Subject: Desktop sinter die bonder for development labs

Hello,

We are a start-up supplying power-electronics labs with sinter materials. Our customers bond dies by hand in large presses and waste weeks. We want to offer them a desktop sinter die bonder, and we need the first ten machines in users' hands this year, then 50 a year.

The machine picks a die, presses it onto sinter film, checks it from below and bonds it to a hot substrate. A second press with a different hot tool must follow without anyone changing tools. Some users apply paste instead, from 5 ml Luer lock syringes. It must hold two 4 inch film carriers (101.6 mm square, usable field 83 mm) and four 2 inch chip trays (50.8 mm square), with everything in them within reach. Substrates measure up to 80 x 80 mm.

We need 300 N of measured bond force, tools at 300 °C, substrates at 250 °C within 15 minutes, 400 x 400 mm of travel at 250 mm/s, and die rotation of ±180°. Tools weigh up to 100 g. Dies must land within 0.05 mm.

It gets a bench place 950 mm wide and 1,000 mm deep, moving parts included, under a shelf 1,200 mm above the bench. The bench allows 140 kg. Labs have 230 V through an ordinary IEC lead, 1,200 W at most, and dry air at 6 bar, 150 l/min.

Trained staff use it. Electrics follow EN 60204-1. After an emergency stop nothing may drop, and a needle must not stay in the work.

Build cost should stay below €40,000, with no more than €15,000 for tooling in total. We expect changes after the first machines.

Our suppliers cover turning, forging, plastics moulding, sheet metal, foundry work, extrusion, 3D printing, milling, grinding, electronics assembly and finishing.

Regards,
Head of product

## Design

**What 300 N does to a benchtop machine**

The press force sets the structure. It pushes the tool up while the table is pushed down, anywhere in the working field. The worst cases are a press at the far right of the travel, one at a corner of the hot plate, and a gantry running into its stop at 250 mm/s. Heat comes second: 300 °C must sit close to precision bearings.

**Who moves, the table or the tools?**

| Choice | Option | Result |
|---|---|---|
| Layout | Moving table under a fixed bridge | A 496 mm deep table with 400 mm travel sweeps 896 mm of the 1,000 mm allowed, and drags the hot plate's mains, air and sensor leads along. Rejected |
| | Cantilever arm over the 554 mm wide table | 300 N x 0.55 m = 165 N m at its root. Rejected |
| | **Moving gantry on two rails, 687 mm apart** | 300 x 0.687 / 4 = 52 N m in the beam; the table stands still |
| Base | Granite, 752 x 588 x 92 mm | 118 kg of the 140 kg allowed. Rejected |
| | **Ribbed aluminium casting** | Light, and its hollow houses the electronics |
| Second press | Tool changer | Must handle tools at 300 °C. Rejected |
| | **Two heads, 40 mm apart** | Both tools stay hot |
| Press drive | Air cylinder | 25 mm bore gives 294 N at 6 bar; the next size, 32 mm, fills the 32 mm head before it has a wall. Rejected |
| | **Servo and ball screw** | Controls force and position |

The pedestals' arms reach forward over the base, so the front stays open for loading trays.

**A beam that resists twist**

The tool hangs 96.5 mm ahead of the beam's middle, so a press twists the beam with 300 x 0.0965 = 29 N m. Behind the magnet track 36.5 mm of solid aluminium remains. Counting only that section, with both ends held, the leaf at the right end (see below) gives like another 26,000 x 1.25 million x 19 / (190,000 x 11,054) = 294 mm of beam. The twist is then at most about 29,000 x 981 / (4 x 26,000 x 1.25 million) = 0.00022 rad, which moves the tool tip, 181 mm below, by 0.04 mm. A 20 mm back would give about 0.16 mm and miss the 0.05 mm target.

With the right head at the right end of its travel, the front block on the right rail carries most: 239 N x 105 / 36 = 700 N, against a rating of 1.86 kN.

**One motor for Y, and a leaf for the other rail**

Both axes need linear scales for placement. A screw would put friction and backlash between motor and load, so both axes use linear motors. The same coil serves X and Y, 60 N continuous and 200 N peak.

A second Y motor would add a coil, track, scale and drive. The cost aim speaks against it, and the thrust allows one: 60 N speeds up an estimated 21 kg at 2.9 m/s² before friction. Even if the whole gantry's mass sat over the right rail, peak thrust would load each left block with 200 x 646 / 97 = 1.33 kN, against 2.55 kN for the long type used there. A blow on the end stop can load them harder: with the buffer figures below, the same worst case gives about (2 x 1.36 / 0.0035 - 200) x 687 / 97 = 4.1 kN. Longer, softer buffers or blocks further apart have to be worked out before release, then tested.

The right saddle joins the beam through a 1 mm spring steel leaf with 19 mm free height. Its sideways stiffness is 12 x 190,000 x 4.25 / 19³ = 1,400 N/mm, so 0.05 mm of rail error costs 70 N and does not jam the gantry. In its own plane the leaf carries the press twist at about 74 MPa across its lower screw holes (23 N m over 313 mm³).

Rubber buffers end the travel. A gantry estimated at 21 kg brings 0.66 J, and a motor still pushing 200 N over 3.5 mm adds 0.7 J. The Y buffers take 1.5 J, only a tenth more, so the gantry must be weighed before they are chosen.

**Inside a 32 mm wide head**

- **Force:** 0.13 N m on a 2 mm lead at 90 % gives 367 N. A 500 N force cell sits between nut and slide. The screw stands 30 mm ahead of the tool, which loads the Z blocks with 300 x 30 / 41 = 220 N each.
- **Rotation:** the spindle must be hollow for vacuum, so its motor stands beside it and drives a belt: 0.18 x 30 / 20 x 0.95 = 0.26 N m.
- **Heat:** the 100 W ring heater stands still and the tool holder turns inside it, so no heater lead twists. A steatite sleeve carries the press force at 300 / 56.5 = 5.3 MPa. A thin titanium tie holds the tool on, and an air jet cools the joint.

**A hot plate that stays level and centred**

Two 150 W cartridges heat 0.61 kg of aluminium by 230 K in 0.61 x 900 x 230 / 300 = 420 s before losses. At its screws the block grows 51 x 0.000023 x 230 = 0.27 mm outward. Radial slots allow 0.75 mm, and disc springs keep it pressed on ceramic posts.

Below sit a cooled plate, four 500 N load cells and a tilt stage. A press at the plate's corner puts 75 x (1 + 45/35 + 45/24) = 312 N on one cell. About the line where the stage is nearest to tipping, a corner press turns it with 10.4 N m and the disc springs hold it down with 20.6 N m.

**Paste that lifts itself out**

An air cylinder lowers the syringe to two locked nuts, 0.5 mm per turn. A spring raises it when the air vents: 5.4 N at the top against 3.8 N of weight, 50 g of paste included.

**Pieces for 50 machines a year**

Moulds would use up the tooling money and freeze shapes that may change, so the castings use patterns, the fascia a simple former, and the rest at most drilling jigs.

| Pieces | Material | Process and what it asks |
|---|---|---|
| Base frame, pedestals | Aluminium A356 | Sand cast, then milled; 2° draft, hollows open to one side |
| Beam, saddles, carriage, head bodies, table top, holder plates | Aluminium 6061-T6 | Milled from plate or bar |
| Deck, table skirt, head fronts, box front, hose mast | Stainless 304 | Laser cut, bent where needed |
| Drawer, floor tray | Galvanised DX51D | Laser cut; drawer bent |
| Leaf | Stainless spring steel 301 | Laser cut, dowel holes reamed at assembly |
| Fascia | ABS | Vacuum formed; 3° draft, 796 mm wide |
| Side skirts | ABS | Routed |
| Head cover, beam end covers | PA12 | Powder printed |
| Spindle; tie; tool holder | Stainless 304; titanium grade 2; stainless 420 | Turned; spindle also ground |
| Pillars | Stainless 303 | Turned bar |

Rails, motors, scales, screws, bearings, heaters, cameras, drives, supplies and valves are bought.

**Leads, stop circuit and service**

Y leads loop inside the left pedestal. Eight cables and tubes reach the head through one 36 mm hose. The supplies, the X and Y drives and the contactors stand on a drawer that slides out 400 mm at the rear; the heads' drive rides in the head box.

The stop button takes torque off every drive and cuts heaters and dispenser valves through two contactors. Z brakes hold the heads. Logic and vacuum stay on, so a held die stays held.

**Order of assembly**

Pedestals are pinned to the base, then rails and saddles follow. The heated holder goes in before the table is lowered over it. The beam is set square, then reamed and pinned. Carriage, bench-built heads, head box, dispenser and camera follow; drawer and fascia come last. Once the head cover and its leads are off, a head comes off with four screws from behind.

**Check against the brief**

| Target | Verdict |
|---|---|
| 950 mm width | Open until the guard is laid out: rigid parts take 826 mm without it. The hose's bow is to be tested |
| 1,000 mm depth | Open like the width: without the guard, rigid parts take 856 mm with the head fully back. The hose's bow is to be tested |
| 1,200 mm height | To be checked with the guard: 860 mm of free hose cannot rise above about 1,055 mm |
| 140 kg | To be tested: estimated at 115 kg without the guard |
| 300 N, measured | Met: 367 N available, read by a 500 N cell |
| 400 x 400 mm travel, ±180° | Travel not shown: the buffers leave exactly 400 mm on each axis, with nothing over for tolerances, so the X buffers must move a little apart, and the Y buffers, which ride on the gantry, a little closer together. Rotation met: no stop or lead limits the spindle |
| 250 mm/s | To be tested |
| 300 °C tools; 250 °C substrate in 15 min | To be tested; 7 min before losses |
| 80 x 80 mm substrates | Met: 90 x 90 mm plate |
| Trays and carriers held | Met: two carriers in 102.2 mm seats, four trays on 46 mm nests |
| Die checked from below | To be tested: a camera in the table looks up, within both heads' travel |
| Everything within reach | Missed. The left head's travel ends 0.5 mm beyond the far edge of the right carrier's usable field. That takes carriers only 11 mm apart; with the right one 15 mm further out, the head would stop 14.5 mm short. The right head's travel covers everything, but the collet's tip is 2 mm long and the carriers' rims stand 4 mm above their floors, so on thin film the 19 mm tool holder keeps either tool's centre 9.5 mm away from a rim. Collets with 5 mm tips, no wider than the die, must replace it; they clear the rims by 1 mm. The heads can go down 13 mm past the carriers' floors, so what keeps the longer tips from being driven into a carrier has to be worked out with them |
| 100 g tools | To be tested |
| 0.05 mm placement | To be tested; twist of beam and leaf may use 0.04 mm at full force. The give of rails and blocks comes on top and has to be worked out; if the total is too much, the right rail's blocks must stand further apart |
| 5 ml Luer lock syringes | Met for 14 mm barrels: the clamp's bore is 14.3 mm |
| 230 V, 1,200 W | To be tested: supplies and plate heaters are rated for 1,250 W together, so the controller switches the plate heaters off while the drives draw more than 400 W. With supplies of 85 % efficiency, the machine then takes at most (400 + 350) / 0.85 + 300 = 1,182 W |
| 6 bar, 150 l/min | To be tested; about 125 l/min expected |
| Nothing drops; needle lifts | Brakes and vacuum provide the first; on a 2 mm lead, each kilogram asks only 0.003 N m of a brake. The second is to be tested: only 1.6 N is left for friction at the top, and if the slide sticks, it needs a stronger spring |
| EN 60204-1 | To be tested |
| €40,000 build, €15,000 tooling | Not costed; served by the single Y motor, shared coil, sand patterns, formed fascia and printed covers. Both sums are needed before release |
| 50 a year, first ten soon | Processes suit it; delivery is to be confirmed |

Three weak spots remain. The work area is open, so hot tools and moving heads rely on trained staff. It must get a guard whose door stays locked until the drives are off and the hot parts have cooled; that costs waiting time at each reload, and the guard's weight and room on the bench have to be worked out. The model below doesn't contain the guard and the longer collets yet, so safe work at the machine and full reach are missed, and it can't be released without them. After a stop during a press, the brake keeps the head down until restart, even on a hand caught while setting up. So one of the keypad's six keys drives the head slowly upward while it is held, once the stop button is released and the start key pressed; one free hand is enough. It must also work with the guard open, and how the door's lock allows that has to be worked out with the guard. The 6061 heater block softens with long service at 250 °C, so its spring seats need inspection; how often has to be found in a long hot run, and seats that sink need steel washers.

design.py (build123d, millimetres) builds the pieces and their assembly, and ends with product, the parts list, where each made piece names the folder of its shop programs. Its other words: bodies: what moves as one, the first standing still; joins: how the copies of a body hold; joints: a tree, each at 0 in the pose drawn; holds_by: the pair that keeps a setting, or hand, or load; stops: copies that meet at the end of a range; couples: gears, screws, belts and cables; springs: their two ends; cables: drawn only; order: each copy with the way it comes from, and how far; show: about six seconds of the product at work; slack: loose by nature, but captive; yearly: how many are made in a year; spec: the ratings, loads, sizes and flows of such a product; drives: what moves each axis; tools: tool points with their payload; unit: two parts of one bought reducer or screw; tolerances: datums, sizes and fits that matter, by piece. Part 1 of 6:

FILE: design.py
"""Desktop sinter die bonder: an XY gantry on linear motors with two heated bond heads, a camera and a dispenser."""

import math
from collections import defaultdict
from contextlib import contextmanager
from functools import cache

from build123d import *


# Pairs are spans (from, to). Frame, gantry and table pieces share the machine's datum (floor, middle of the base);
# bond head pieces have x = 0 in the head's middle; round and bought pieces stand on their own axis.

Y_RANGE, X_RANGE, Z_RANGE, THETA_RANGE, DISPENSER_RANGE = (-258, 142), (-191, 209), (-60, 2), (-180, 180), (-12.5, 49)

# ---- base
BASE_X, BASE_Y, BASE_Z = (-374, 378), (-296, 292), (8, 100)
BASE_WALL, BASE_SKIN, BASE_RIB, BASE_ROOM = 14, 12, 10, 64
BASE_RIBS_X, BASE_RIBS_Y = (-175, 5, 185), (-100, 90)
MIDDLE = 8  # centre line of skirts, fascia and keypad
TRAY_Z = (6, BASE_Z[0])
FEET = [(x, y) for x in (BASE_X[0] + 20, BASE_X[1] - 20) for y in (BASE_Y[0] + 20, BASE_Y[1] - 20)]
HARNESS_HOLE, REGULATOR_HOLE, TABLE_HOLE, HEATER_HOLE = (-312, 165), (353, 30), (-60, -130), (160, -128)
DECK_X, DECK_Y, DECK_Z, DECK_NECK = (-368, 366), (-290, 286), (BASE_Z[1], 105), (-252, 326, -58)
SKIRT_TOP, SKIRT_EDGE, SKIRT_END, SKIRT_BELLY = 70, 2, 396, 413  # half widths at the ends and in the middle
INLET_AT, INLET_X, INLET_CUT, INLET_PITCH = (-232, 39), -390, (48, 28), 58
INLET_ROOM_Y, INLET_ROOM_TOP = (INLET_AT[0] - 27, -175), 57
REAR_X, REAR_TOP, FAN_AT = (-243, 243), 78, (-90, 46)
DRAWER_HALF, DRAWER_FRONT, DRAWER_Z, RUNNER_W = 238, -175, (11, 13), 12
FASCIA_HALF, FASCIA_FRONT, FASCIA_SAG, FASCIA_CORNER = 398, -405, 42, 30
FASCIA_Z, FASCIA_SLOPE, FASCIA_DRAFT, FASCIA_WALL, FASCIA_EDGE = (5, 91), 17, 3, 3.4, 5  # the wall is drawn down from 6 mm sheet
FASCIA_SLOTS, FASCIA_SLOT, FASCIA_SLOT_Z = (MIDDLE - 243, MIDDLE + 243), (62, 6), 54
FASCIA_FIX, FASCIA_FIX_DOWN = (MIDDLE - 327, MIDDLE + 327), 33  # "down" is measured down the slope from the back edge
FASCIA_BRACKET_W, FASCIA_BRACKET_T = 28, 4
STOP_AT, KEYPAD_AT, KEYPAD = (-349, 37), (MIDDLE, 58), (352, 78)
KEYS = [(side * (46 + 24 * k), -10) for side in (-1, 1) for k in range(3)]

# ---- pedestals
PEDESTAL_TOP, PEDESTAL_REAR, ARM_ANGLE, ARM_ROOT, PEDESTAL_EDGE = 415, 274, 12, (-52, 296), 6
LEFT_X, LEFT_COVER_X, LEFT_NOSE, LEFT_FRONT = (-361, -255), (-374, -361), -298, -52
RIGHT_X, RIGHT_COVER_X, RIGHT_NOSE, RIGHT_FRONT = (329, 366), (366, 378), -236, -46
PEDESTAL_WALL, PEDESTAL_FOOT, PEDESTAL_ROOF, POCKET_DRAFT = 12, 124, 396, 2
STEP_X, STEP_Z, TRACK_X, TRACK_Z = -271, 385, (-330, -271), (408, 417.5)
SLOT_X, SLOT_Y = (LEFT_X[0], -354), (-259, 253)
PANEL_X, PANEL_Z, PANEL_T, PANEL_MID = (-343, -285), (135, 248), 2, -314
RESETS, VACUUM_PORT, BLANK, PANEL_LEDS = [(PANEL_MID, 230), (PANEL_MID, 217)], (-325, 206), (-303, 206), [(-328, 191), (-300, 191)]
GLANDS, SOCKETS, SOCKET, LAMP = [(-324, 173), (-324, 153)], [(-300, 174), (-300, 154)], (8, 16), (-277, 192)
REGULATOR = (350, 136)
HOSE_D, HOSE_UP, ELBOW_AT, HOSE_IN = 36, (-335, 297), (-316, 290), (-46, 157)
BRACKET_X, BRACKET_Y, BRACKET_Z, CLAMP_Z = (-360, -310), (PEDESTAL_REAR, PEDESTAL_REAR + 2), (378, 534), (507, 523)
TIE_Z = (CLAMP_Z[0] - 3.5 - 4.8, CLAMP_Z[1] + 3.5)

# ---- size 9 profile rails and their blocks
RAIL_W, RAIL_H, RAIL_PITCH, RAIL_SEAT, GUIDE_H = 9, 6.5, 20, 3, 10
BLOCK_W, BLOCK_L, BLOCK_STEEL, BLOCK_HOLES = 20, 29, 19, (10, 15)
LONG_BLOCK_L, LONG_BLOCK_STEEL, LONG_BLOCK_HOLES = 40, 30, (16, 15)  # the left rail's blocks, which alone hold the gantry square
SHOULDER_H, GROOVE_W, LIP_H = 1, 12, 2.5  # a rail is pushed against the shoulder of its groove, and its blocks against a lip
Y_SEAT = PEDESTAL_TOP - SHOULDER_H
LEFT_RAIL_X, LEFT_RAIL_Y, LEFT_RAIL_L, LEFT_BLOCKS = -341, -13, 570, (-16, 81)
RIGHT_RAIL_X, RIGHT_RAIL_Y, RIGHT_RAIL_L, RIGHT_BLOCKS = 346, 18, 490, (48, 84)
X_RAIL_X, X_RAIL_Y, X_RAIL_Z, X_RAIL_L, X_BLOCKS = 48, 50.5, (404, 482), 555, (-20, 62)
Z_RAIL_Z, Z_RAIL_L, Z_BLOCKS = 406, 140, (412, 453)

# ---- linear motors and encoders
COIL, COIL_HOLES, COVER_T = (100, 52, 14), (60, 32), 0.5
Y_COIL, X_COIL = (-300.5, 25, 433), (20, 40.5, 443.5)  # middle of the mounting face
Y_TRACK_Y, Y_TRACK_W, X_TRACK_X, X_TRACK_Y, X_TRACK_W = (-297, 272), 58, (-234, 292), (56, 65.5), 51
READ_HEAD, READ_HOLES, READ_GAP, TAPE = (36, 12, 14), 18, 0.7, (420, 8, 0.3)  # a head reads through the face opposite its screws

# ---- end stops of X and Y: rubber buffers, struck along their axes
BUFFER_D, BUFFER_H, BUFFER_STUD = 20, 10, 8
TALL_BUFFER_H = 15  # for Y, whose buffers stop the whole gantry from one side
STRIKER_X, STRIKER_SIZE, X_BUFFER_Y = (-38, 78), (12, 14, 36), 55
X_RECESS = (STRIKER_X[0] - STRIKER_SIZE[0] / 2 + X_RANGE[0] - BUFFER_H, STRIKER_X[1] + STRIKER_SIZE[0] / 2 + X_RANGE[1] + BUFFER_H)
BUFFER_BLOCK_X, BUFFER_BLOCK_Y, BUFFER_BLOCK_Z = (-358, -336), (12, 100), (363, 385)  # its buffers strike the end walls of the left pedestal's hollow

# ---- gantry
SADDLE_Z = (Y_SEAT + GUIDE_H, 447)
LEFT_SADDLE_X, LEFT_SADDLE_Y, RIGHT_SADDLE_X, RIGHT_SADDLE_Y = (-358, -257), (-42, 102), (334, 358), (28, 102)
ARM_Y, ARM_Z, Y_READ = (10, 100), (BUFFER_BLOCK_Z[0], 445), (-263.5, 4, STEP_Z + TAPE[2] + READ_GAP + READ_HEAD[2])
BEAM_X, BEAM_Y, BEAM_Z, BEAM_TONGUE, BEAM_NOSE = (-254.5, 327), (49, 102), (393, 493), (-325, 484), (333, 466, 484)
BEAM_EDGE = 3
LEAF_X, LEAF_Y, LEAF_Z = (333, 334), (50, 101), (425, 484)
END_COVER_WALL, END_COVER_REAR, END_COVER_Z, APRON = 2.5, (BEAM_Y[1], 106), (417, BEAM_Z[1]), (-264, 406)

# ---- carriage and head box
PLATE_X, PLATE_Y, PLATE_Z, WINDOW_X, WINDOW_TOP = (-60, 92), (28.5, X_RAIL_Y - GUIDE_H), (332, 540), (-60, 78), 645
X_READ, READ_ARM_X, READ_ARM_Z = (-43, 78, BEAM_Z[0] - TAPE[2] - READ_GAP - READ_HEAD[2]), (-60, -26), (358, 390)
FLOOR_X, FLOOR_Y, FLOOR_Z = (-86, 104), (PLATE_Y[1], 184), (499, 509)
HOOD_X, HOOD_TOP, HOOD_CROWN, HOOD_WALL, HOOD_EDGE = (-92, 110), 689, 14, 2.5, 15
HOOD_SIDE = [(23, 464), (69, 700), (199, 700), (256, 630), (293, 550), (160, 464)]  # (y, z)
HOOD_RIM = Plane((0, 30, 500), z_dir=(0, math.sin(math.radians(4)), math.cos(math.radians(4))))  # its lower edge falls toward the rear
BOX_LEAN, LEAD_SLOT, MAST_TOP = 8, ((-28, 70), (604, 634)), 664
HEAD_BOARD, HEAD_BOARD_AT, FUSE_BOARD, FUSE_BOARD_AT, BOARD_T, STANDOFF_H = (96, 64), (45, 146), (110, 64), (-45, -25), 1.6, 8
HEAD_PLUGS = {"supply": (-30, 24), "tool 1": (-8, 24), "tool 2": (20, 24), "bus": (-38, 0), "drive": (-28, -25), "camera": (-10, -25), "light": (5, -25), "reed": (17, -25), "valves": (41, 0), "regulator": (30, -25)}
FUSE_PLUGS = {"in": (-30, 22), "tools": (-32, -22), "controller": (-12, -22), "temperature": (3, -22), "safety": (18, -22), "fan": (33, -22)}
FUSE_HOLDERS = {name: (x - 2.5, 1) for name, (x, _) in FUSE_PLUGS.items() if name != "in"}
TERMINAL_PITCH, EARTH_AT, EARTH_BAR_AT, EARTH_BAR = 9.5, (-215, -162), (-338, -120), (9, 92, 12)
LEAD_CHANNEL, CHANNEL_HOLE_Z, SMALL_GROMMET = 22, 526, 14

# ---- bond heads
HEADS, HEAD_HALF, SLIDE_HALF = (-42, -2), 16, 14.5
BACK_Y, HEAD_FRONT, SCREW_Y, SPINDLE_Y = (20.5, PLATE_Y[0]), -67, -51, -21
TOP_BLOCK_Z, LUG_Z, LUG_REAR, Z_FLANGE_T = (500, 530), 474, -37, 2
Z_SEAT = BACK_Y[0] + SHOULDER_H
SLIDE_Y, SLIDE_Z, SPINE_Y = (-36, Z_SEAT - GUIDE_H), (372, 474), -4
NUT_LUG_Z, FORCE_CELL, NUT_FLANGE_T, NUT_L, SCREW_LEAD, STOP_RING = (428, 443), (28, 22, 14), 4, 12, 2, (8.4, 13, 7)
NUT_Z = NUT_LUG_Z[1] + FORCE_CELL[2]
SCREW_L = LUG_Z - (NUT_Z - NUT_L + Z_RANGE[0] - STOP_RING[2])
SCREW_BEARING, SPINDLE_BEARING, CAP_T, CAP_GAP, COUPLING_Z, COUPLING_L = (6, 17, 6), (8, 19, 6), 4, 0.1, 511, 16
WAVE_WASHER, CIRCLIP, SPINDLE_FLATS, SPINDLE_FLATS_Z = (15.3, 18.6, 0.3, 1), (7.6, 0.8, 0.9), 7, (103.5, 127)
PULLEY_TEETH, PULLEY_Z, PULLEY_HUB, PULLEY_FACE, PULLEY_RIM, BELT_CENTRES = (30, 20), SLIDE_Z[1] + 1, (16, 5), 7, 0.75, 19.74  # for a belt of 45 teeth
THETA_Y = SPINDLE_Y + BELT_CENTRES
BRIDGE_Z, Z_MOTOR, THETA_MOTOR = (SLIDE_Z[1], 494), (30, 103), (22, 134)
SPINDLE_D, SPINDLE_BORE, SPINDLE_L, BREAK_L, HOLDER_L, SHIELD_Z = 8, 5, 250, 17, 40, (336, SLIDE_Z[0])
SPINDLE_THREAD, HOLDER_THREAD, COLLET_SEAT, BREAK_FLANGE, BREAK_NECK, INSULATOR_BORE = 11, 10, 13, (11, 3), 4.6, 7
HEATER_RING, HEATER_RING_Z, HEATER_TAIL_Z, COOLING_AT, LEADS_X = (12, 18), (338.3, 354.7), (347, 352), (SPINDLE_Y + 6.5, 366), 18.5
TOOL_TIP = SLIDE_Z[0] - BREAK_L - HOLDER_L - 2

# ---- camera and dispenser
CAMERA, LENS_D, LENS_Z, CAMERA_ARM_Z, LIGHT_TOP = (42, -33), 20, (350, 505), (400, 426), 360
COLUMN_X, COLUMN_Y, COLUMN_Z, PLUG_PLATE_Z, PLUGS = (27, 46), (-64, -56), (345, 590), (573, 584), [(53.5, -58), (63.5, -51)]
TUBE_GUIDE, COLUMN_SEAM, CAMERA_H, CAMERA_PLUGS = (75, -52), 410, 60, {12: (-6, 3), 8: (8, 7)}
DISPENSER_X, SYRINGE, CYLINDER, CYLINDER_Z = 80, (78, -45), (97, -10), 462
REED_Z = CYLINDER_Z + 62  # the switch lies against the cylinder's top cap, over the raised piston
DISPENSER_BLOCKS, DISPENSER_SEAT = (369, 410), PLATE_Y[0] + SHOULDER_H
DISPENSER_ARM_Z, POST_X, POST_Y, POST_Z, SYRINGE_CLAMP_Z, FOOT_T = (378, 394), (66, 98), (-34, -22), (305, 442), (350, 361), 7
POST_TAB, FOOT_FRONT, FOOT_SEAT = (107, (327, 343)), 10.5, 1.5
STOP_ROD, STOP_ROD_D, STOP_ROD_L, STOP_ROD_THREAD, STOP_ROD_PITCH, SETTING_NUT = (76, -2), 6, 96, 24, 0.5, (16, 4)
SPRING_AT, SPRING_POST_Z, SPRING_POST_D = (62, 14), (386, 535), 4
SPRING_WIRE, SPRING_D, SPRING_COILS, SPRING_FREE, SPRING_L = 0.9, 10, 67, 74, SPRING_POST_Z[1] - SPRING_POST_Z[0] - SPRING_POST_D
SPRING_TENSION = 2.5  # newtons, wound into the close coils

# ---- process table
TABLE_X, TABLE_Y, TABLE_Z, TABLE_SKIRT_REAR, TABLE_SKIRT_T = (-241, 313), (-290, 206), (246, 262), -44, 1.5
GUARD_Y, GUARD_T, GUARD_HOLES = -78, 1.5, [(-60, 150), (185, 190)]
PILLARS, PILLAR_D = [(x, y) for x in (-212, 284) for y in (-260, 175)], 24
CARRIERS, CARRIER = [(12, -57), (125, -57)], 101.6  # the left head just reaches the far edge of the right one's field
NESTS, NEST, CHIP_TRAY = [(-115, -92 - 55 * k) for k in range(4)], 46, 50.8
VALVES, UP_CAMERA, PURGE_CUP, FIDUCIAL = [(-182, -251), (254, -251)], (-112, -22), (254, -190), (-64, -18)
UP_CAMERA_D, PURGE_CUP_D = 42, 54
PADS, PAD_POSTS, PROBE, TRAY_STOP = [(210, -173), (210, -208)], [(236, -152), (236, -224)], (-116, 28), (-16, -124)
HOLDER, HOT_FACE, INSERT_Y, INSERT_T = (80, -190), 90, (-236, -144), 4
LEFT_INSERT_FRONT, INSERT_PINS, INSERT_PIN_H, INSERT_PIN_HOLE = -214, [(12, -151), (12, -205), (148, -155), (148, -225)], 2, 3.2
TYPE_PLATE, GAUGE_POCKET, GAUGE_PINS, TRAY_RECESS = ((-2, 162), (-278, -246)), ((222, 254), (-134, -108)), [(239, -113), (249, -113)], 0.8
ADJUSTERS, PIVOT = [(12, -170), (148, -190)], (HOLDER[0], -228)
HOLDER_LEVELS = dict(base=(170, 182), tilt=(186, 198), cooled=(210, 220), heater=(234, 252), face=(252, TABLE_Z[1]))
AMPLIFIER = (-319, -199)

# ---- metric screws
PITCH = {2: 0.4, 2.5: 0.45, 3: 0.5, 4: 0.7, 5: 0.8, 6: 1, 8: 1.25}
CLEARANCE = {2: 2.4, 2.5: 2.9, 2.9: 3.4, 3: 3.4, 4: 4.5, 5: 5.5, 6: 6.6, 8: 9}
COUNTERBORE = {2.5: 5.2, 2.9: 6.5, 3: 6.5, 4: 8.2, 6: 11, 8: 18}
CAP_HEAD = {2: 3.8, 2.5: 4.5, 3: 5.5, 4: 7, 5: 8.5, 6: 10, 8: 13}
CLINCH = {3: (4.2, 6.3, 1.5), 4: (5.4, 7.9, 2)}  # self-clinching nuts: hole, body, height
SLOT_PLAY = 0.75
SUNK_RIM = 2.24  # ISO 10642 head, in diameters
HEX_KEY = {2: 1.5, 2.5: 2, 2.9: 2, 3: 2.5, 4: 3, 5: 4, 6: 5, 8: 6}
CAP, BUTTON, SUNK, GRUB, TAPPING = "ISO4762", "ISO7380", "ISO10642", "ISO4026", "TAPPING"

RIGHT, BACK, UP = Vector(1, 0, 0), Vector(0, 1, 0), Vector(0, 0, 1)
LEFT, FRONT, DOWN = -RIGHT, -BACK, -UP
CUT = Mode.SUBTRACT


# ======================================================================== sketching and drilling
def on(axis, level, points):
    """Points of a plane square to the axis: (y, z) on X, (x, z) on Y, (x, y) on Z."""
    return [Vector(*{"X": (level, u, v), "Y": (u, level, v), "Z": (u, v, level)}[axis]) for u, v in points]


def grid(us, vs):
    return [(u, v) for u in us for v in vs]


def about(middle, size):
    return middle - size / 2, middle + size / 2


def rect(u, v, r=0):
    return [(u[0], v[0], r), (u[1], v[0], r), (u[1], v[1], r), (u[0], v[1], r)]


def square(at, size, r=0):
    return rect(about(at[0], size), about(at[1], size), r)


def place(at, way=UP, x=None):
    return Plane(origin=Vector(at), z_dir=way, x_dir=x).location


def outline(axis, level, corners):
    """A sketch through corners (u, v) or (u, v, radius)."""
    plane = {"X": Plane.YZ.offset(level), "Y": Plane.XZ.offset(-level), "Z": Plane.XY.offset(level)}[axis]
    if sum(a[0] * b[1] - a[1] * b[0] for a, b in zip(corners, corners[1:] + corners[:1])) < 0:
        corners = corners[::-1]
    with BuildSketch(plane) as sketch:
        Polygon(*[c[:2] for c in corners], align=None)
        for r in {c[2] for c in corners if len(c) > 2 and c[2]}:
            fillet([v for v in sketch.vertices() if any(c[2:] == (r,) and math.dist(c[:2], (v.X, v.Y)) < 1e-4 for c in corners)], r)
    return sketch.sketch


def pad(axis, span, *outlines, mode=Mode.ADD):
    """Extrudes outlines along the axis over the span."""
    faces = [f for corners in outlines for f in outline(axis, span[0], corners).faces()]
    extrude(faces, amount=span[1] - span[0], dir={"X": RIGHT, "Y": BACK, "Z": UP}[axis], mode=mode)


def pocket(axis, span, *outlines):
    pad(axis, span, *outlines, mode=CUT)


def drafted(axis, span, corners, draft):
    """A solid that narrows by the draft angle from span[0] to span[1]."""
    way = {"X": RIGHT, "Y": BACK, "Z": UP}[axis] * (span[1] - span[0])
    face = outline(axis, span[0], corners).face()
    return Solid.extrude_taper(face if face.normal_at().dot(way) > 0 else -face, way, draft)


def turned(*profile):
    """A solid of revolution about z through (diameter, z)."""
    return Solid.revolve(Face(Wire.make_polygon([(d / 2, 0, z) for d, z in profile])), 360, Axis.Z)


def hexagon(flats, span):
    pad("Z", span, [(flats / math.sqrt(3) * math.cos(k * math.pi / 3), flats / math.sqrt(3) * math.sin(k * math.pi / 3)) for k in range(6)])


def drill(points, way, d, depth, lead=0):
    """Flat-bottomed or through holes that open toward way, with a lead-in chamfer."""
    tool = turned((0, 0), *([(d + 2 * lead, 0), (d, -lead)] if lead else [(d, 0)]), (d, -depth), (0, -depth))
    add([place(p, way) * tool for p in points], mode=CUT)


def slot(points, way, d, depth, along):
    """Long holes that leave a pin or screw SLOT_PLAY each way along a direction."""
    with BuildSketch(*[Plane(p, x_dir=along, z_dir=way) for p in points]) as slots:
        SlotCenterToCenter(2 * SLOT_PLAY, d)
    extrude(slots.sketch, amount=-depth, mode=CUT)


def blind(points, way, d, depth, core, more):
    """A tapped or reamed hole with the core drill's run-out and its 140 degree point."""
    tool = turned((0, 0), (d, 0), (d, -depth), (core, -depth), (core, -depth - more), (0, -depth - more - core / 2 * math.tan(math.radians(20))))
    add([place(p, way) * tool for p in points], mode=CUT)


def tap(points, way, d, depth):
    blind(points, way, d, depth, math.floor((d - PITCH[d]) * 20 + 1.01) / 20 if d == 8 else d - PITCH[d], 2 * PITCH[d])


def ream(points, way, d, depth):
    blind(points, way, d, depth, d - 0.2, 1)


def strip(line, t, r):
    """The section of bent sheet: line is one face, the metal lies on its left, r is the inside radius."""
    points = [Vector(*p) for p in line]
    ways = [(b - a).normalized() for a, b in zip(points, points[1:])]
    near, far = [], []
    for p, a, b in zip(points, ways[:1] + ways, ways + ways[-1:]):
        turn, side = a.cross(b).Z, UP.cross(a + b) / (1 + a.dot(b))
        radii = (0, 0) if abs(turn) < 1e-9 else (r + t, r) if turn > 0 else (r, r + t)
        near.append((p.X, p.Y, radii[0]))
        far.append((p.X + side.X * t, p.Y + side.Y * t, radii[1]))
    return near + far[::-1]


class Screws:
    """A pattern of equal screws. seats: where the heads bear; way: toward the heads; grip: from the seat to the tapped face; sink: depth of the counterbore."""

    def __init__(self, kind, d, length, way, seats, grip, sink=0):
        self.kind, self.d, self.length, self.way, self.seats, self.grip, self.sink = kind, d, length, way, seats, grip, sink
        self.mouths = [p - way * grip for p in seats]
        self.depth = math.ceil((length - grip + 1.5 * PITCH.get(d, 1)) * 2) / 2

    def only(self, test):
        return Screws(self.kind, self.d, self.length, self.way, [p for p in self.seats if test(p)], self.grip, self.sink)

    def clear(self):
        d = CLEARANCE[self.d]
        if self.kind == SUNK:
            rim = SUNK_RIM * self.d
            top = [(0, 0), (rim, 0), (d, (d - rim) / 2)]
        else:
            top = [(0, self.sink), (COUNTERBORE[self.d], self.sink), (COUNTERBORE[self.d], 0), (d, 0)] if self.sink else [(0, 0), (d, 0)]
        tool = turned(*top, (d, -self.grip), (0, -self.grip))
        add([place(p, self.way) * tool for p in self.seats], mode=CUT)

    def tap(self, through=0):
        if through:
            drill(self.mouths, self.way, self.d, through)
        else:
            tap(self.mouths, self.way, self.d, self.depth)

    def clinch(self, t):
        drill(self.mouths, self.way, CLINCH[self.d][0], t)


def female(points, way, d, depth, pitch=None):
    return [{"male": False, "d": d, "pitch": pitch or PITCH[d], "from": list(Vector(p)), "to": list(Vector(p) - way * depth)} for p in points]


def male(d, span, pitch=None):
    return [{"male": True, "d": d, "pitch": pitch or PITCH[d], "from": [0, 0, span[0]], "to": [0, 0, span[1]]}]


def rail_holes(middle, length):
    count = int((length - 10) // RAIL_PITCH) + 1
    return [middle + RAIL_PITCH * (k - (count - 1) / 2) for k in range(count)]


def block_holes(rails, blocks, pitch=BLOCK_HOLES):
    """(across, along) of the four screws of each block."""
    return grid([u for r in rails for u in about(r, pitch[1])], [v for b in blocks for v in about(b, pitch[0])])


def swapped(points):
    return [(v, u) for u, v in points]


SLOPE = Vector(0, -math.sin(math.radians(FASCIA_SLOPE)), math.cos(math.radians(FASCIA_SLOPE)))  # square to the fascia's top


def on_fascia(x, down, above=0):
    return Vector(x, BASE_Y[0], FASCIA_Z[1]) + RIGHT.cross(SLOPE) * down + SLOPE * above


def arm_under(y):
    """Height of a pedestal arm's underside."""
    return ARM_ROOT[1] + (ARM_ROOT[0] - y) * math.tan(math.radians(ARM_ANGLE))


# ======================================================================== screw patterns
# Screws on the gantry, the carriage and the heads are set with medium threadlocker.
SKIN = BASE_Z[1] - BASE_SKIN + 2  # spot faces under the base's top
LEFT_BOLTS = Screws(CAP, 8, 25, DOWN, on("Z", SKIN, grid((-338, -287), (-18, 225))), BASE_Z[1] - SKIN, 3)
RIGHT_BOLTS = Screws(CAP, 8, 25, DOWN, on("Z", SKIN, grid((347,), (-12, 120, 225))), BASE_Z[1] - SKIN, 3)
LEFT_DOWELS, RIGHT_DOWELS = on("Z", BASE_Z[1], [(-338, 45), (-287, 122)]), on("Z", BASE_Z[1], [(347, 62), (347, 170)])
ROUND_PINS, DIAMOND_PINS = zip(LEFT_DOWELS, RIGHT_DOWELS)  # each pedestal has a round dowel in front and a diamond pin behind
DIAMOND_HEAD, DIAMOND_SHANK, DIAMOND_LAND, DIAMOND_RELIEF, DIAMOND_FIT = (8, 10), (6, 9), 1.6, 35, 0.01  # DIN 6321 C
PILLAR_BOLTS = Screws(CAP, 8, 30, DOWN, on("Z", SKIN, PILLARS + [HOLDER]), DECK_Z[1] - SKIN, 3)
DECK_SCREWS = Screws(SUNK, 6, 12, UP, on("Z", DECK_Z[1], grid((-220, 222), (-199, 130))), DECK_Z[1] - DECK_Z[0])
TRAY_SCREWS = Screws(BUTTON, 4, 10, DOWN, on("Z", TRAY_Z[0], grid((BASE_X[0] + 7, BASE_X[1] - 7), (-130, 130)) + grid((-200, 200), (BASE_Y[0] + 7,)) + grid((-280, 280), (BASE_Y[1] - 7,))), 2)
SKIRT_SCREWS = [Screws(BUTTON, 4, 12, DOWN, on("Z", TRAY_Z[0], grid((x,), (-170, 0, 250))), 2) for x in (BASE_X[0] - 8, BASE_X[1] + 12)]
REAR_SCREWS = Screws(BUTTON, 4, 10, BACK, on("Y", BASE_Y[1] + 2, grid((REAR_X[0] - 8, REAR_X[1] + 8), (26, 76))), 2)
FAN_SCREWS = Screws(BUTTON, 4, 10, BACK, on("Y", BASE_Y[1] + 2, grid(about(FAN_AT[0], 50), about(FAN_AT[1], 50))), 2)
INLET_SCREWS = Screws(SUNK, 3, 10, LEFT, on("X", INLET_X - 3, grid(about(INLET_AT[0], INLET_PITCH), INLET_AT[1:])), 3)
BRACKET_SCREWS = Screws(BUTTON, 4, 12, FRONT, on("Y", BASE_Y[0] - FASCIA_BRACKET_T, grid(FASCIA_FIX, (44, 66))), FASCIA_BRACKET_T)
FASCIA_SCREWS = Screws(BUTTON, 4, 10, SLOPE, [on_fascia(x, FASCIA_FIX_DOWN, 0.8) for x in FASCIA_FIX], FASCIA_WALL + 0.8)
AMPLIFIER_SCREWS = Screws(CAP, 3, 20, UP, on("Z", DECK_Z[1] + 16, grid((AMPLIFIER[0] - 32,), about(AMPLIFIER[1], 36))), 16)

LEFT_COVER_SCREWS = Screws(CAP, 4, 20, RIGHT, on("X", LEFT_X[0] + 13, [(15, 112), (200, 112), (266, 360), (LEFT_NOSE + 18, 374)]), 13, 93)
RIGHT_COVER_SCREWS = Screws(CAP, 4, 16, RIGHT, on("X", RIGHT_X[1] + 7, [(8, 112), (200, 112), (266, 360), (RIGHT_NOSE + 18, 374)]), 7, 5)
LEFT_RAIL_SCREWS = Screws(CAP, 3, 8, UP, on("Z", Y_SEAT + RAIL_SEAT, grid((LEFT_RAIL_X,), rail_holes(LEFT_RAIL_Y, LEFT_RAIL_L))), RAIL_SEAT)
RIGHT_RAIL_SCREWS = Screws(CAP, 3, 8, UP, on("Z", Y_SEAT + RAIL_SEAT, grid((RIGHT_RAIL_X,), rail_holes(RIGHT_RAIL_Y, RIGHT_RAIL_L))), RAIL_SEAT)
Y_TRACK_SCREWS = Screws(CAP, 4, 10, UP, on("Z", TRACK_Z[0] + 4, grid(about(Y_COIL[0], 46), (-250, -90, 70, 230))), 4, 5.5)
Y_COVER_SCREWS = Screws(BUTTON, 3, 6, UP, on("Z", TRACK_Z[1] + COVER_T, grid(about(Y_COIL[0], 46), (Y_TRACK_Y[0] + 7, Y_TRACK_Y[1] - 7))), COVER_T)
PANEL_SCREWS = Screws(BUTTON, 3, 8, FRONT, on("Y", LEFT_FRONT, grid((PANEL_MID,), (PANEL_Z[0] + 4, PANEL_Z[1] - 4))), PANEL_T)
HOSE_BRACKET_SCREWS = Screws(BUTTON, 4, 10, BACK, on("Y", BRACKET_Y[1], grid((-332, -318), (386, 400))), 2)
HOSE_CLAMP_SCREWS = Screws(CAP, 3, 10, FRONT, on("Y", BRACKET_Y[0], grid(about(HOSE_UP[0], 40), CLAMP_Z)), 2)
ELBOW_SCREWS = Screws(CAP, 4, 12, BACK, on("Y", PEDESTAL_REAR + 4, grid(about(ELBOW_AT[0], 58), ELBOW_AT[1:])), 4)

LEFT_BLOCK_SCREWS = Screws(CAP, 3, 12, UP, on("Z", SADDLE_Z[0] + 9, block_holes((LEFT_RAIL_X,), LEFT_BLOCKS, LONG_BLOCK_HOLES)), 9, 14)
RIGHT_BLOCK_SCREWS = Screws(CAP, 3, 12, UP, on("Z", SADDLE_Z[0] + 9, block_holes((RIGHT_RAIL_X,), RIGHT_BLOCKS)), 9, 14)
Y_COIL_SCREWS = Screws(CAP, 4, 12, UP, on("Z", Y_COIL[2] + 7, grid(about(Y_COIL[0], COIL_HOLES[1]), about(Y_COIL[1], COIL_HOLES[0]))), 7, 7)
Y_READ_SCREWS = Screws(CAP, 3, 35, UP, on("Z", Y_READ[2] + 30, grid(Y_READ[:1], about(Y_READ[1], READ_HOLES))), 30, 17)
ARM_SCREWS = Screws(BUTTON, 4, 10, LEFT, on("X", LEFT_SADDLE_X[0] - 2, grid((16, 56, LEFT_BLOCKS[1]), (436,))), 2)
BUFFER_BLOCK_SCREWS = Screws(BUTTON, 4, 10, LEFT, on("X", LEFT_SADDLE_X[0] - 2, grid((54, 68, 82), (sum(BUFFER_BLOCK_Z) / 2,))), 2)
Y_BUFFERS = [(Vector(sum(BUFFER_BLOCK_X) / 2, y, sum(BUFFER_BLOCK_Z) / 2), way) for y, way in zip(BUFFER_BLOCK_Y, (FRONT, BACK))]
BEAM_BOLTS = Screws(CAP, 6, 30, UP, on("Z", SADDLE_Z[1] + 17, grid((-315, -283), (68, 92))), 17, 22)
BEAM_DOWELS = on("Z", SADDLE_Z[1], [(-299, 62), (-266, 94)])
LEAF_LOW_SCREWS = Screws(BUTTON, 4, 8, LEFT, on("X", LEAF_X[0], grid((61, 96), (441,))), 1)
LEAF_TOP_SCREWS = Screws(CAP, 4, 10, RIGHT, on("X", LEAF_X[1], grid((55, 96), (475,))), 1)
LEAF_LOW_DOWELS, LEAF_TOP_DOWELS = on("X", LEAF_X[1], grid((61, 96), (430.5,))), on("X", LEAF_X[0], grid((64, 87), (475,)))
LEFT_HOOD_SCREWS = Screws(BUTTON, 3, 10, BACK, on("Y", END_COVER_REAR[1], grid((LEFT_RAIL_X, -299), (440,))), 4)
RIGHT_HOOD_SCREWS = Screws(BUTTON, 3, 8, BACK, on("Y", END_COVER_REAR[1], grid((351,), (431, 441))), 4)
X_RAIL_SCREWS = Screws(CAP, 3, 8, FRONT, on("Y", X_RAIL_Y - RAIL_SEAT, grid(rail_holes(X_RAIL_X, X_RAIL_L), X_RAIL_Z)), RAIL_SEAT)
X_TRACK_SCREWS = Screws(CAP, 4, 10, FRONT, on("Y", X_TRACK_Y[1] - 4, grid((-185, -35, 115, 265), about(X_COIL[2], 40))), 4, 5.5)
X_BUFFERS = [(Vector(x, X_BUFFER_Y, X_COIL[2]), way) for x, way in zip(X_RECESS, (RIGHT, LEFT))]

X_BLOCK_SCREWS = Screws(CAP, 3, 10, FRONT, on("Y", PLATE_Y[1] - 7, swapped(block_holes(X_RAIL_Z, X_BLOCKS))), 7, 5)
X_COIL_SCREWS = Screws(CAP, 4, 12, FRONT, on("Y", PLATE_Y[1] - 7, grid(about(X_COIL[0], COIL_HOLES[0]), about(X_COIL[2], COIL_HOLES[1]))), 7, 5)
STRIKER_SCREWS = Screws(CAP, 4, 16, BACK, on("Y", PLATE_Y[1] + 9, grid(STRIKER_X, about(X_COIL[2], 20))), 9, STRIKER_SIZE[1] - 9)
CARRIAGE_DOWELS = on("Y", PLATE_Y[1], grid(X_BLOCKS, (X_RAIL_Z[1] + BLOCK_W / 2 + 2,)))  # they lie on the upper blocks and square the plate
READ_ARM_SCREWS = Screws(CAP, 4, 16, FRONT, on("Y", PLATE_Y[1] - 7, grid((-52, -34), (368,))), 7, 5)
X_READ_SCREWS = Screws(CAP, 3, 20, DOWN, on("Z", X_READ[2] - 15, grid(about(X_READ[0], READ_HOLES), X_READ[1:2])), 15, 5)
FLOOR_SCREWS = Screws(CAP, 4, 16, FRONT, on("Y", PLATE_Y[1] - 7, grid((sum(HEADS) / 2, 34, 68), (504,))), 7, 5)
BOX_FRONT_SCREWS = Screws(CAP, 3, 8, DOWN, on("Z", FLOOR_Z[1] - 5, grid((-30, 54), (58,))), 5, 5)
MAST_SCREWS = Screws(CAP, 4, 10, DOWN, on("Z", FLOOR_Z[1] - 5, grid((-28,), about(HOSE_IN[1], 32))), 5, 5)
HOOD_SCREWS = Screws(TAPPING, 2.9, 13, DOWN, on("Z", FLOOR_Z[1] - 6, grid((HOOD_X[0] + 11, HOOD_X[1] - 11), (118, 170))), 6, 4)
HEAD_DRIVE_AT, VALVE_BLOCK_AT, PASTE_REGULATOR_AT = (-25, 92), (62, 90), (-58, 145)
PASTE_REGULATOR_SCREWS = Screws(CAP, 3, 10, DOWN, on("Z", FLOOR_Z[1] - 5, grid(PASTE_REGULATOR_AT[:1], about(PASTE_REGULATOR_AT[1], 36))), 5)
HEAD_DRIVE_SCREWS = Screws(CAP, 3, 10, DOWN, on("Z", FLOOR_Z[1] - 5, grid(about(HEAD_DRIVE_AT[0], 70), HEAD_DRIVE_AT[1:])), 5, 5)
VALVE_BLOCK_SCREWS = Screws(CAP, 3, 10, DOWN, on("Z", FLOOR_Z[1] - 5, grid(about(VALVE_BLOCK_AT[0], 40), VALVE_BLOCK_AT[1:])), 5, 5)


def board_holes(size, at=(0, 0)):
    return grid(about(at[0], size[0] - 10), about(at[1], size[1] - 10))


HEAD_MOUNT_SCREWS = Screws(CAP, 4, 16, BACK, on("Y", PLATE_Y[0] + 9, grid((-11, 11), (346, 520))), 9, 3)
HEAD_DOWELS = on("Y", PLATE_Y[0], [(11, 382), (-11, 440)])
TOP_BLOCK_SCREWS = Screws(CAP, 4, 10, BACK, on("Y", BACK_Y[0] + 3.5, grid((-11, 11), (507, 533))), 3.5, 4.5)
Z_RAIL_SCREWS, DISPENSER_RAIL_SCREWS = [Screws(CAP, 3, 8, FRONT, on("Y", y - RAIL_SEAT, grid((x,), rail_holes(Z_RAIL_Z, Z_RAIL_L))), RAIL_SEAT) for x, y in ((0, Z_SEAT), (DISPENSER_X, DISPENSER_SEAT))]
HOME_AT = (-13.3, 458)
HOME_SCREWS = Screws(CAP, 2, 10, FRONT, on("Y", BACK_Y[0] - 6, grid(HOME_AT[:1], about(HOME_AT[1], 12))), 6)
SLIDE_SCREWS = Screws(CAP, 3, 12, FRONT, on("Y", SLIDE_Y[1] - 9, block_holes((0,), Z_BLOCKS)), 9, 7)
NUT_HOLES = grid((-9.1, 9.1), (-5.25, 5.25))
FORCE_CELL_SCREWS = Screws(CAP, 3, 20, DOWN, on("Z", NUT_LUG_Z[0], [(x, SCREW_Y + y) for x, y in NUT_HOLES]), NUT_LUG_Z[1] - NUT_LUG_Z[0])
NUT_SCREWS = Screws(CAP, 3, 8, UP, on("Z", NUT_Z + NUT_FLANGE_T, [(x, SCREW_Y + y) for x, y in NUT_HOLES]), NUT_FLANGE_T)
Z_MOTOR_HOLES = grid((-13, 13), (-13, 13))
Z_MOTOR_SCREWS = Screws(CAP, 2.5, 8, UP, on("Z", TOP_BLOCK_Z[1] + Z_FLANGE_T, [(x, SCREW_Y + y) for x, y in Z_MOTOR_HOLES]), Z_FLANGE_T)
BEARING_CAP_SCREWS = Screws(CAP, 2.5, 10, DOWN, on("Z", LUG_Z - CAP_T, grid((-9, 9), about(SCREW_Y, 17))), CAP_T + CAP_GAP)
FRONT_SCREWS = Screws(BUTTON, 3, 5, FRONT, on("Y", HEAD_FRONT - 1, [(-10.5, 516), (10.5, 516), (0, 479)]), 1)
BRIDGE_SCREWS = Screws(CAP, 3, 25, UP, on("Z", BRIDGE_Z[1], grid((-11.7, 11.7), (7.5,))), BRIDGE_Z[1] - BRIDGE_Z[0])
THETA_MOTOR_SCREWS = Screws(CAP, 2, 6, DOWN, on("Z", BRIDGE_Z[1] - 3, grid((0,), about(THETA_Y, 17))), 3)
SHIELD_SCREWS = Screws(CAP, 2.5, 12, DOWN, on("Z", SHIELD_Z[1] - 7, [(10.7, SPINDLE_Y - 11), (-10.7, SPINDLE_Y + 11)]), 7, 29)
HEATER_TAB_SCREW = Screws(CAP, 2.5, 6, RIGHT, on("X", SLIDE_HALF + 1, [(SPINDLE_Y + 8, sum(HEATER_TAIL_Z) / 2)]), 1)

CAMERA_SCREWS = Screws(CAP, 4, 16, FRONT, on("Y", PLATE_Y[0] - 8, grid(about(CAMERA[0], 22), (384, 436))), 8)
COLUMN_SCREWS = Screws(CAP, 3, 12, FRONT, on("Y", COLUMN_Y[0] + 2, [(33, 415), (41, 415), (37, 421.5), (39, 405)]), 6, 2)
PLUG_PLATE_SCREWS = Screws(CAP, 3, 10, BACK, on("Y", COLUMN_Y[1] + 6, grid((32, 40), (578.5,))), 6)
DISPENSER_SLIDE_SCREWS = Screws(CAP, 3, 6, FRONT, on("Y", DISPENSER_SEAT - GUIDE_H - 3, block_holes((DISPENSER_X,), DISPENSER_BLOCKS)), 3, 5.5)
POST_SCREWS = Screws(CAP, 4, 16, FRONT, on("Y", POST_Y[1] - 7.5, grid((74, 86), (sum(DISPENSER_ARM_Z) / 2,))), 7.5, 4.5)
SYRINGE_CLAMP_SCREWS = Screws(CAP, 3, 16, BACK, on("Y", POST_Y[1], grid((69.5, 89), (355.5,))), 12)
SPARE_POST_SCREWS = Screws(CAP, 3, 6, FRONT, on("Y", POST_Y[0], [(70.5, 346.5), (70.5, 335), (101.5, 335)]), 0)  # for the holders of other cartridges
FOOT_SCREWS = Screws(CAP, 3, 10, DOWN, on("Z", POST_Z[0] - 3.5, grid((71, 83), (-28,))), 3.5, 3.5)
CYLINDER_BRACKET_SCREWS = Screws(CAP, 4, 35, FRONT, on("Y", 3, grid(about(CYLINDER[0], 11), (488,))), PLATE_Y[0] - 3)

TABLE_SCREWS = Screws(CAP, 6, 20, UP, on("Z", TABLE_Z[0] + 9, PILLARS), 9, 7)
TABLE_SKIRT_SCREWS = Screws(CAP, 3, 16, UP, on("Z", TABLE_Z[1] - 3.5, grid((TABLE_X[0] + 10, TABLE_X[1] - 10), (-262, -67)) + grid((-30, 190), (TABLE_Y[0] + 10,))), 12.5, 3.5)
GUARD_SCREWS = Screws(BUTTON, 4, 6, UP, on("Z", DECK_Z[1] + GUARD_T, grid((-210, -46, 118, 282), (GUARD_Y + 13,))), GUARD_T)
NEST_SCREWS = Screws(CAP, 3, 12, DOWN, on("Z", TABLE_Z[0] + 1, [(x + dx, y) for x, y in NESTS for dx in (-12, 12)]), 8, 1)
TRAY_STOP_SCREWS = Screws(CAP, 3, 20, DOWN, on("Z", TABLE_Z[0] + 1, grid(about(TRAY_STOP[0], 20), TRAY_STOP[1:])), 15, 1)
PROBE_SCREWS = Screws(CAP, 3, 20, DOWN, on("Z", TABLE_Z[0] + 1, grid(PROBE[:1], about(PROBE[1], 30))), 15, 1)
UP_CAMERA_SCREWS = Screws(CAP, 3, 12, DOWN, on("Z", TABLE_Z[0] - 5, [(UP_CAMERA[0] + s * 24, UP_CAMERA[1] + s * 24) for s in (-1, 1)]), 5)
STRIP_PINS = [(-19, -156), (-19, -190), (-19, -224), (179, -156), (179, -224)]
SPARE_HOLES = grid((-20, 92), (158, 194)) + [(-75, 57), (-47, -112), (-47, -128), (-47, -143), (-47, -191), (269, -152)]  # for other tooling
SMALL_HOLES = [(42, -123), (46, -130), (115, -132)]
SPARE_TABLE_SCREWS = Screws(CAP, 3, 6, UP, on("Z", TABLE_Z[1] - 3.5, grid(about(-47, 20), (-191,))), 0, 3.5)
STRIP_SCREWS = Screws(SUNK, 3, 10, UP, on("Z", TABLE_Z[1], [(-23, -208), (183, -190)]), INSERT_T)
FIDUCIAL_SCREWS = Screws(CAP, 2.5, 6, UP, on("Z", TABLE_Z[1] - 3, grid(about(FIDUCIAL[0], 30.5), FIDUCIAL[1:])), 2, 3)
PLATE_RIVETS = grid(*[(a + 5, b - 5) for a, b in TYPE_PLATE])
TILT_BASE_SCREWS = Screws(CAP, 6, 16, UP, on("Z", HOLDER_LEVELS["base"][0] + 5, grid(about(HOLDER[0], 36), HOLDER[1:])), 5, 7)
STACK_H = 4.8  # six disc springs, 6 high when free
TILT_SPRING_SCREWS = Screws(CAP, 6, 30, UP, on("Z", HOLDER_LEVELS["tilt"][1] + STACK_H, grid(about(HOLDER[0], 108), (-205,))), HOLDER_LEVELS["tilt"][1] + STACK_H - HOLDER_LEVELS["base"][1])
CELLS = grid(about(HOLDER[0], 70), about(HOLDER[1], 48))
CELL_LOW_SCREWS = Screws(CAP, 4, 10, DOWN, on("Z", HOLDER_LEVELS["tilt"][1] - 6, CELLS), 6, 6)
CELL_TOP_SCREWS = Screws(CAP, 4, 10, UP, on("Z", HOLDER_LEVELS["cooled"][0] + 5.5, CELLS), 5.5, 4.5)
HOT_POSTS = grid(about(HOLDER[0], 72), about(HOLDER[1], 72))
HOT_POST_SCREWS = Screws(CAP, 4, 30, UP, on("Z", HOLDER_LEVELS["heater"][0] + 8, HOT_POSTS), 22, 10)  # set on their springs, with thread lock in the cooled plate
HOT_STACK_H, HOT_STACK_BORE, HOT_SLOT = 2.5, 10, 4.2  # five disc springs, 3 high when free; their counterbore; the slot under them
HOT_STACKS = [p + DOWN * HOT_STACK_H for p in HOT_POST_SCREWS.seats]
HOT_FACE_SCREWS = Screws(CAP, 3, 10, UP, on("Z", HOLDER_LEVELS["face"][0] + 4, grid(about(HOLDER[0], 78), HOLDER[1:])), 4, 6)
REFLECTOR_SCREWS = Screws(BUTTON, 3, 6, UP, on("Z", HOLDER_LEVELS["cooled"][1] + COVER_T, grid(about(HOLDER[0], 72), HOLDER[1:])), COVER_T)
CARTRIDGES, COOLING_PORTS = about(HOLDER[0], 44), on("Y", HOLDER[1] + HOT_FACE / 2, grid(about(HOLDER[0], 20), (sum(HOLDER_LEVELS["cooled"]) / 2,)))
LUG_T, RISER_R = 0.8, 13
HEATER_EARTH = Screws(CAP, 4, 8, BACK, on("Y", HOLDER[1] + HOT_FACE / 2 + LUG_T, [(HOLDER[0] - 10, 240)]), LUG_T)
FRAME_EARTH = Screws(CAP, 4, 8, DOWN, on("Z", INLET_ROOM_TOP - LUG_T, [(BASE_X[0] + 7, -190)]), LUG_T)
TABLE_EARTH = Screws(CAP, 4, 8, DOWN, on("Z", TABLE_Z[0] - LUG_T, [(205, -125)]), LUG_T)
EARTH_SCREW = Screws(BUTTON, 4, 10, DOWN, on("Z", DRAWER_Z[0], [EARTH_AT]), 2)
EARTH_BAR_SCREWS = Screws(BUTTON, 4, 10, DOWN, on("Z", TRAY_Z[0], grid(EARTH_BAR_AT[:1], about(EARTH_BAR_AT[1], 80))), 2)
EARTH_WAYS = ("heater", "table", "frame", "inlet", "drawer", "Drive supply", "Logic supply")

# Bought units in the drawer: places, size, screw pitch, terminals
DRIVE_TERMINALS = ("48 V", "torque off", "bus", "motor", "encoder")
UNITS = {"Drive supply": ([(-118, 190)], (225, 124, 41), (150, 50), ("L", "N", "earth", "Y drive", "X drive", "Head drive")),
         "Logic supply": ([(122, 185)], (215, 115, 30), (150, 50), ("L", "N", "earth", "plus", "minus")),
         "Motion controller": ([(130, 55)], (150, 110, 32), (120, 80), ("24 V", "watch", "bus", "head bus", "head camera", "upward camera", "network", "keypad", "lamps", "returns", "probe", "force")),
         "Y drive": ([(-172, 70)], (118, 76, 34), (100, 50), DRIVE_TERMINALS), "X drive": ([(-45, 70)], (118, 76, 34), (100, 50), DRIVE_TERMINALS),
         "Safety relay": ([(-175, -25)], (100, 75, 23), (80, 50), ("button", "reset", "contactor 1", "contactor 2", "Y drive", "X drive", "Head drive", "watch", "24 V")),
         "Contactor": ([(-195, -120), (-115, -120)], (72, 52, 40), (56, 0), ("L in", "N in", "L out", "N out", "coil", "24 V in", "24 V out")),
         "Temperature controller": ([(130, -55)], (120, 90, 40), (100, 60), ("24 V", "bus", "relay", "plate", "sockets", "resets", "returns")),
         "Solid state relay": ([(5, -125)], (58, 45, 28), (48, 0), ("L in", "L out", "control")),
         "Vacuum generator": ([(100, -140)], (90, 40, 36), (70, 0), ("control", "throttle", "nests", "plate", "cooling", "head air", "air in"))}
HEAD_UNITS = {"Head drive": (HEAD_DRIVE_AT, (90, 36, 76), ("48 V", "torque off", "z1", "theta1", "sensors 1", "z2", "theta2", "sensors 2", "bus")),
              "Valve block": (VALVE_BLOCK_AT, (66, 34, 40), ("air in", "vacuum 1", "vacuum 2", "cooling", "to regulator", "from regulator", "syringe", "down", "up", "plug"))}


def unit_holes(name, at=(0, 0)):
    pitch = UNITS[name][2]
    return grid(about(at[0], pitch[0]), sorted(set(about(at[1], pitch[1]))))


def terminal_row(width, names):
    """Where each named terminal stands across the front of a unit."""
    pitch = min(TERMINAL_PITCH, (width - 2) / len(names))
    return {name: pitch * (k - (len(names) - 1) / 2) for k, name in enumerate(names)}

UNIT_SCREWS = Screws(BUTTON, 4, 6, DOWN, on("Z", DRAWER_Z[0], [p for name, unit in UNITS.items() for at in unit[0] for p in unit_holes(name, at)]), 2)

# ======================================================================== the list of pieces
PIECES = {}
SILVER, WHITE, NATURAL, ANODISED, PLATED = "#b2b4b5 paint", "#ececec paint", "aluminium", "#1d1d1f anodised aluminium", "#d2d3d1 nickel"
ALU, CAST_ALU, STAINLESS, BLACK = "aluminium 6061-T6", "aluminium A356", "stainless steel 304", "black plastic"


def made(name, material, finish, **more):
    PIECES[name] = {"folder": name.lower().replace(" ", "_"), "material": material, "finish": finish, **more}
    return cache


def bought(name, sold_as, material, finish, grams, **more):
    PIECES[name] = {"bought": sold_as, "material": material, "finish": finish, "grams": grams, **more}
    return cache


# ======================================================================== base
def cored(axis, span, corners):
    """A hollow as the sand leaves it: with draft, and with a rounded floor."""
    room = drafted(axis, span, corners, POCKET_DRAFT)
    return room.fillet(4, room.edges().group_by(getattr(Axis, axis))[-1 if span[1] > span[0] else 0])


def base_cavity():
    """The cored-out underside of the base frame: one room for the electronics and twelve cells between the ribs"""
    x, y = [(s[0] + BASE_WALL, s[1] - BASE_WALL) for s in (BASE_X, BASE_Y)]
    rooms = [drafted("Z", (BASE_Z[0] - 4, BASE_ROOM), rect(x, y, 45), POCKET_DRAFT)]
    xs, ys = [[s[0] + 3, *(e for rib in ribs for e in about(rib, BASE_RIB)), s[1] - 3] for s, ribs in ((x, BASE_RIBS_X), (y, BASE_RIBS_Y))]
    for u, v in grid(list(zip(xs[::2], xs[1::2])), list(zip(ys[::2], ys[1::2]))):
        corners = [(a, b, 42 if a in (xs[0], xs[-1]) and b in (ys[0], ys[-1]) else 12) for a, b, _ in rect(u, v)]
        rooms.append(cored("Z", (BASE_ROOM - 1, BASE_Z[1] - BASE_SKIN), corners))
    return rooms


@made("Base frame", CAST_ALU, SILVER)
def make_base_frame():
    with BuildPart() as frame:
        pad("Z", BASE_Z, rect(BASE_X, BASE_Y, 3))
        add(base_cavity(), mode=CUT)
        for x, top in ((REAR_X, BASE_ROOM), (about(FAN_AT[0], 70), REAR_TOP)):  # way of the drawer and its fan
            pocket("Z", (BASE_Z[0], top), rect(x, (BASE_Y[1] - 32, BASE_Y[1] + 12), 10))
        pocket("Z", (BASE_Z[0], INLET_ROOM_TOP), rect((BASE_X[0] - 12, BASE_X[0] + 42), INLET_ROOM_Y, 10))  # behind the mains inlet
        pocket("Z", (BASE_Z[0], 18), *[rect(about(x, 26), (BASE_Y[0] - 12, BASE_Y[0] + 30), 10) for x in (-275, MIDDLE)])  # leads to the fascia
        for at, d in ((HARNESS_HOLE, 36), (REGULATOR_HOLE, 14), (TABLE_HOLE, 44), (HEATER_HOLE, 24)):
            drill(on("Z", BASE_Z[1], [at]), UP, d, BASE_SKIN + 1)
        for screws in (LEFT_BOLTS, RIGHT_BOLTS, PILLAR_BOLTS):
            screws.clear()
        drill(ROUND_PINS, UP, 8, BASE_SKIN + 1)
        drill(DIAMOND_PINS, UP, DIAMOND_SHANK[0], BASE_SKIN + 1)
        DECK_SCREWS.tap(BASE_SKIN + 1)
        for screws in (TRAY_SCREWS, REAR_SCREWS, BRACKET_SCREWS, FRAME_EARTH):
            screws.tap()
        tap(on("Z", BASE_Z[0], FEET), DOWN, 8, 32)
    return frame.part


@made("Deck plate", STAINLESS, "brushed stainless steel")
def make_deck_plate():
    (x0, x1), (y0, y1), (n0, n1, ny) = DECK_X, DECK_Y, DECK_NECK
    with BuildPart() as deck:
        pad("Z", DECK_Z, [(x0, y0, 15), (x1, y0, 15), (x1, ny, 15), (n1, ny, 3), (n1, y1, 15), (n0, y1, 15), (n0, ny, 3), (x0, ny, 15)])
        drill(on("Z", DECK_Z[1], [TABLE_HOLE]), UP, 36, 5)
        drill(on("Z", DECK_Z[1], [HEATER_HOLE]), UP, 16, 5)
        drill(on("Z", DECK_Z[1], PILLARS + [HOLDER]), UP, CLEARANCE[8], 5)
        DECK_SCREWS.clear()
        AMPLIFIER_SCREWS.tap(5)
        GUARD_SCREWS.tap(5)
    return deck.part


@made("Floor tray", "galvanised steel DX51D", "zinc steel")
def make_floor_tray():
    (x0, x1), (y0, y1) = about(MIDDLE, 2 * SKIRT_END - 2), BASE_Y
    with BuildPart() as tray:
        pad("Z", TRAY_Z, [(x0, y1, 3), (x0, y0 + 2, 3), (x0 + 12, y0 + 2, 3), (x0 + 12, -345, 12), (MIDDLE, FASCIA_FRONT + 14, 600),
                          (x1 - 12, -345, 12), (x1 - 12, y0 + 2, 3), (x1, y0 + 2, 3), (x1, y1, 3)])
        pocket("Z", TRAY_Z, *[rect(about(x, 5), (-255, -185), 2) for x in range(-120, 121, 16)])  # air inlet
        drill(on("Z", TRAY_Z[1], FEET), UP, 32, 2)
        for screws in (TRAY_SCREWS, *SKIRT_SCREWS, EARTH_BAR_SCREWS):
            screws.clear()
    return tray.part


def skirt(side, root):
    """A side skirt's bowed body, with two hollows underneath."""
    end, belly = MIDDLE + side * SKIRT_END, MIDDLE + side * SKIRT_BELLY
    with BuildPart() as body:
        with BuildSketch(Plane.XY.offset(BASE_Z[0])):
            with BuildLine():
                ThreePointArc((end, BASE_Y[0]), (belly, sum(BASE_Y) / 2), (end, BASE_Y[1]))
                Polyline((end, BASE_Y[1]), (root, BASE_Y[1]), (root, BASE_Y[0]), (end, BASE_Y[0]))
            make_face()
        extrude(amount=SKIRT_TOP - BASE_Z[0], dir=UP)
        fillet(body.edges().group_by(Axis.Z)[-1].filter_by(GeomType.CIRCLE), SKIRT_EDGE)
        pocket("Z", (BASE_Z[0], SKIRT_TOP - 8), *[rect(about(root + side * 12, 16), y, 7) for y in ((-155, -15), (15, 170))])
        SKIRT_SCREWS[side > 0].tap()
    return body.part


@made("Left skirt", "ABS", SILVER)
def make_left_skirt():
    with BuildPart() as part:
        add(skirt(-1, BASE_X[0]))
        pocket("X", (INLET_X - 12, INLET_X), rect(about(INLET_AT[0], 68), about(INLET_AT[1], 35), 3))
        pocket("X", (INLET_X, BASE_X[0]), rect(about(INLET_AT[0], INLET_CUT[0]), about(INLET_AT[1], INLET_CUT[1]), 3))
        INLET_SCREWS.tap()
    return part.part


@made("Right skirt", "ABS", SILVER)
def make_right_skirt():
    return skirt(1, BASE_X[1])


REAR_PORTS = [((40, 40), 16), ((80, 40), 12)]  # Ethernet and air


@made("Drawer", "galvanised steel DX51D", "zinc steel")
def make_drawer():  # carries all the electrics, and pulls out at the rear while the machine stands
    y, (z, floor), top = (BASE_Y[1], BASE_Y[1] + 2), DRAWER_Z, REAR_TOP + 8
    with BuildPart() as drawer:
        pad("X", (-DRAWER_HALF, DRAWER_HALF), strip([(DRAWER_FRONT, z), (y[1], z), (y[1], top)], 2, 2))
        pad("Y", y, rect((REAR_X[0] - 15, REAR_X[1] + 15), (z + 8, top), 3))
        pocket("Y", y, *[rect(about(FAN_AT[0] + 7 * k, 4), about(FAN_AT[1], 50 - 2 * k * k), 1.5) for k in range(-3, 4)])
        for at, d in REAR_PORTS:
            drill(on("Y", y[1], [at]), BACK, d + 0.2, 2)
        drill(on("Z", floor, board_holes(FUSE_BOARD, FUSE_BOARD_AT)), UP, 4.2, 2)
        for screws in (REAR_SCREWS, FAN_SCREWS, UNIT_SCREWS, EARTH_SCREW):
            screws.clear()
    return drawer.part
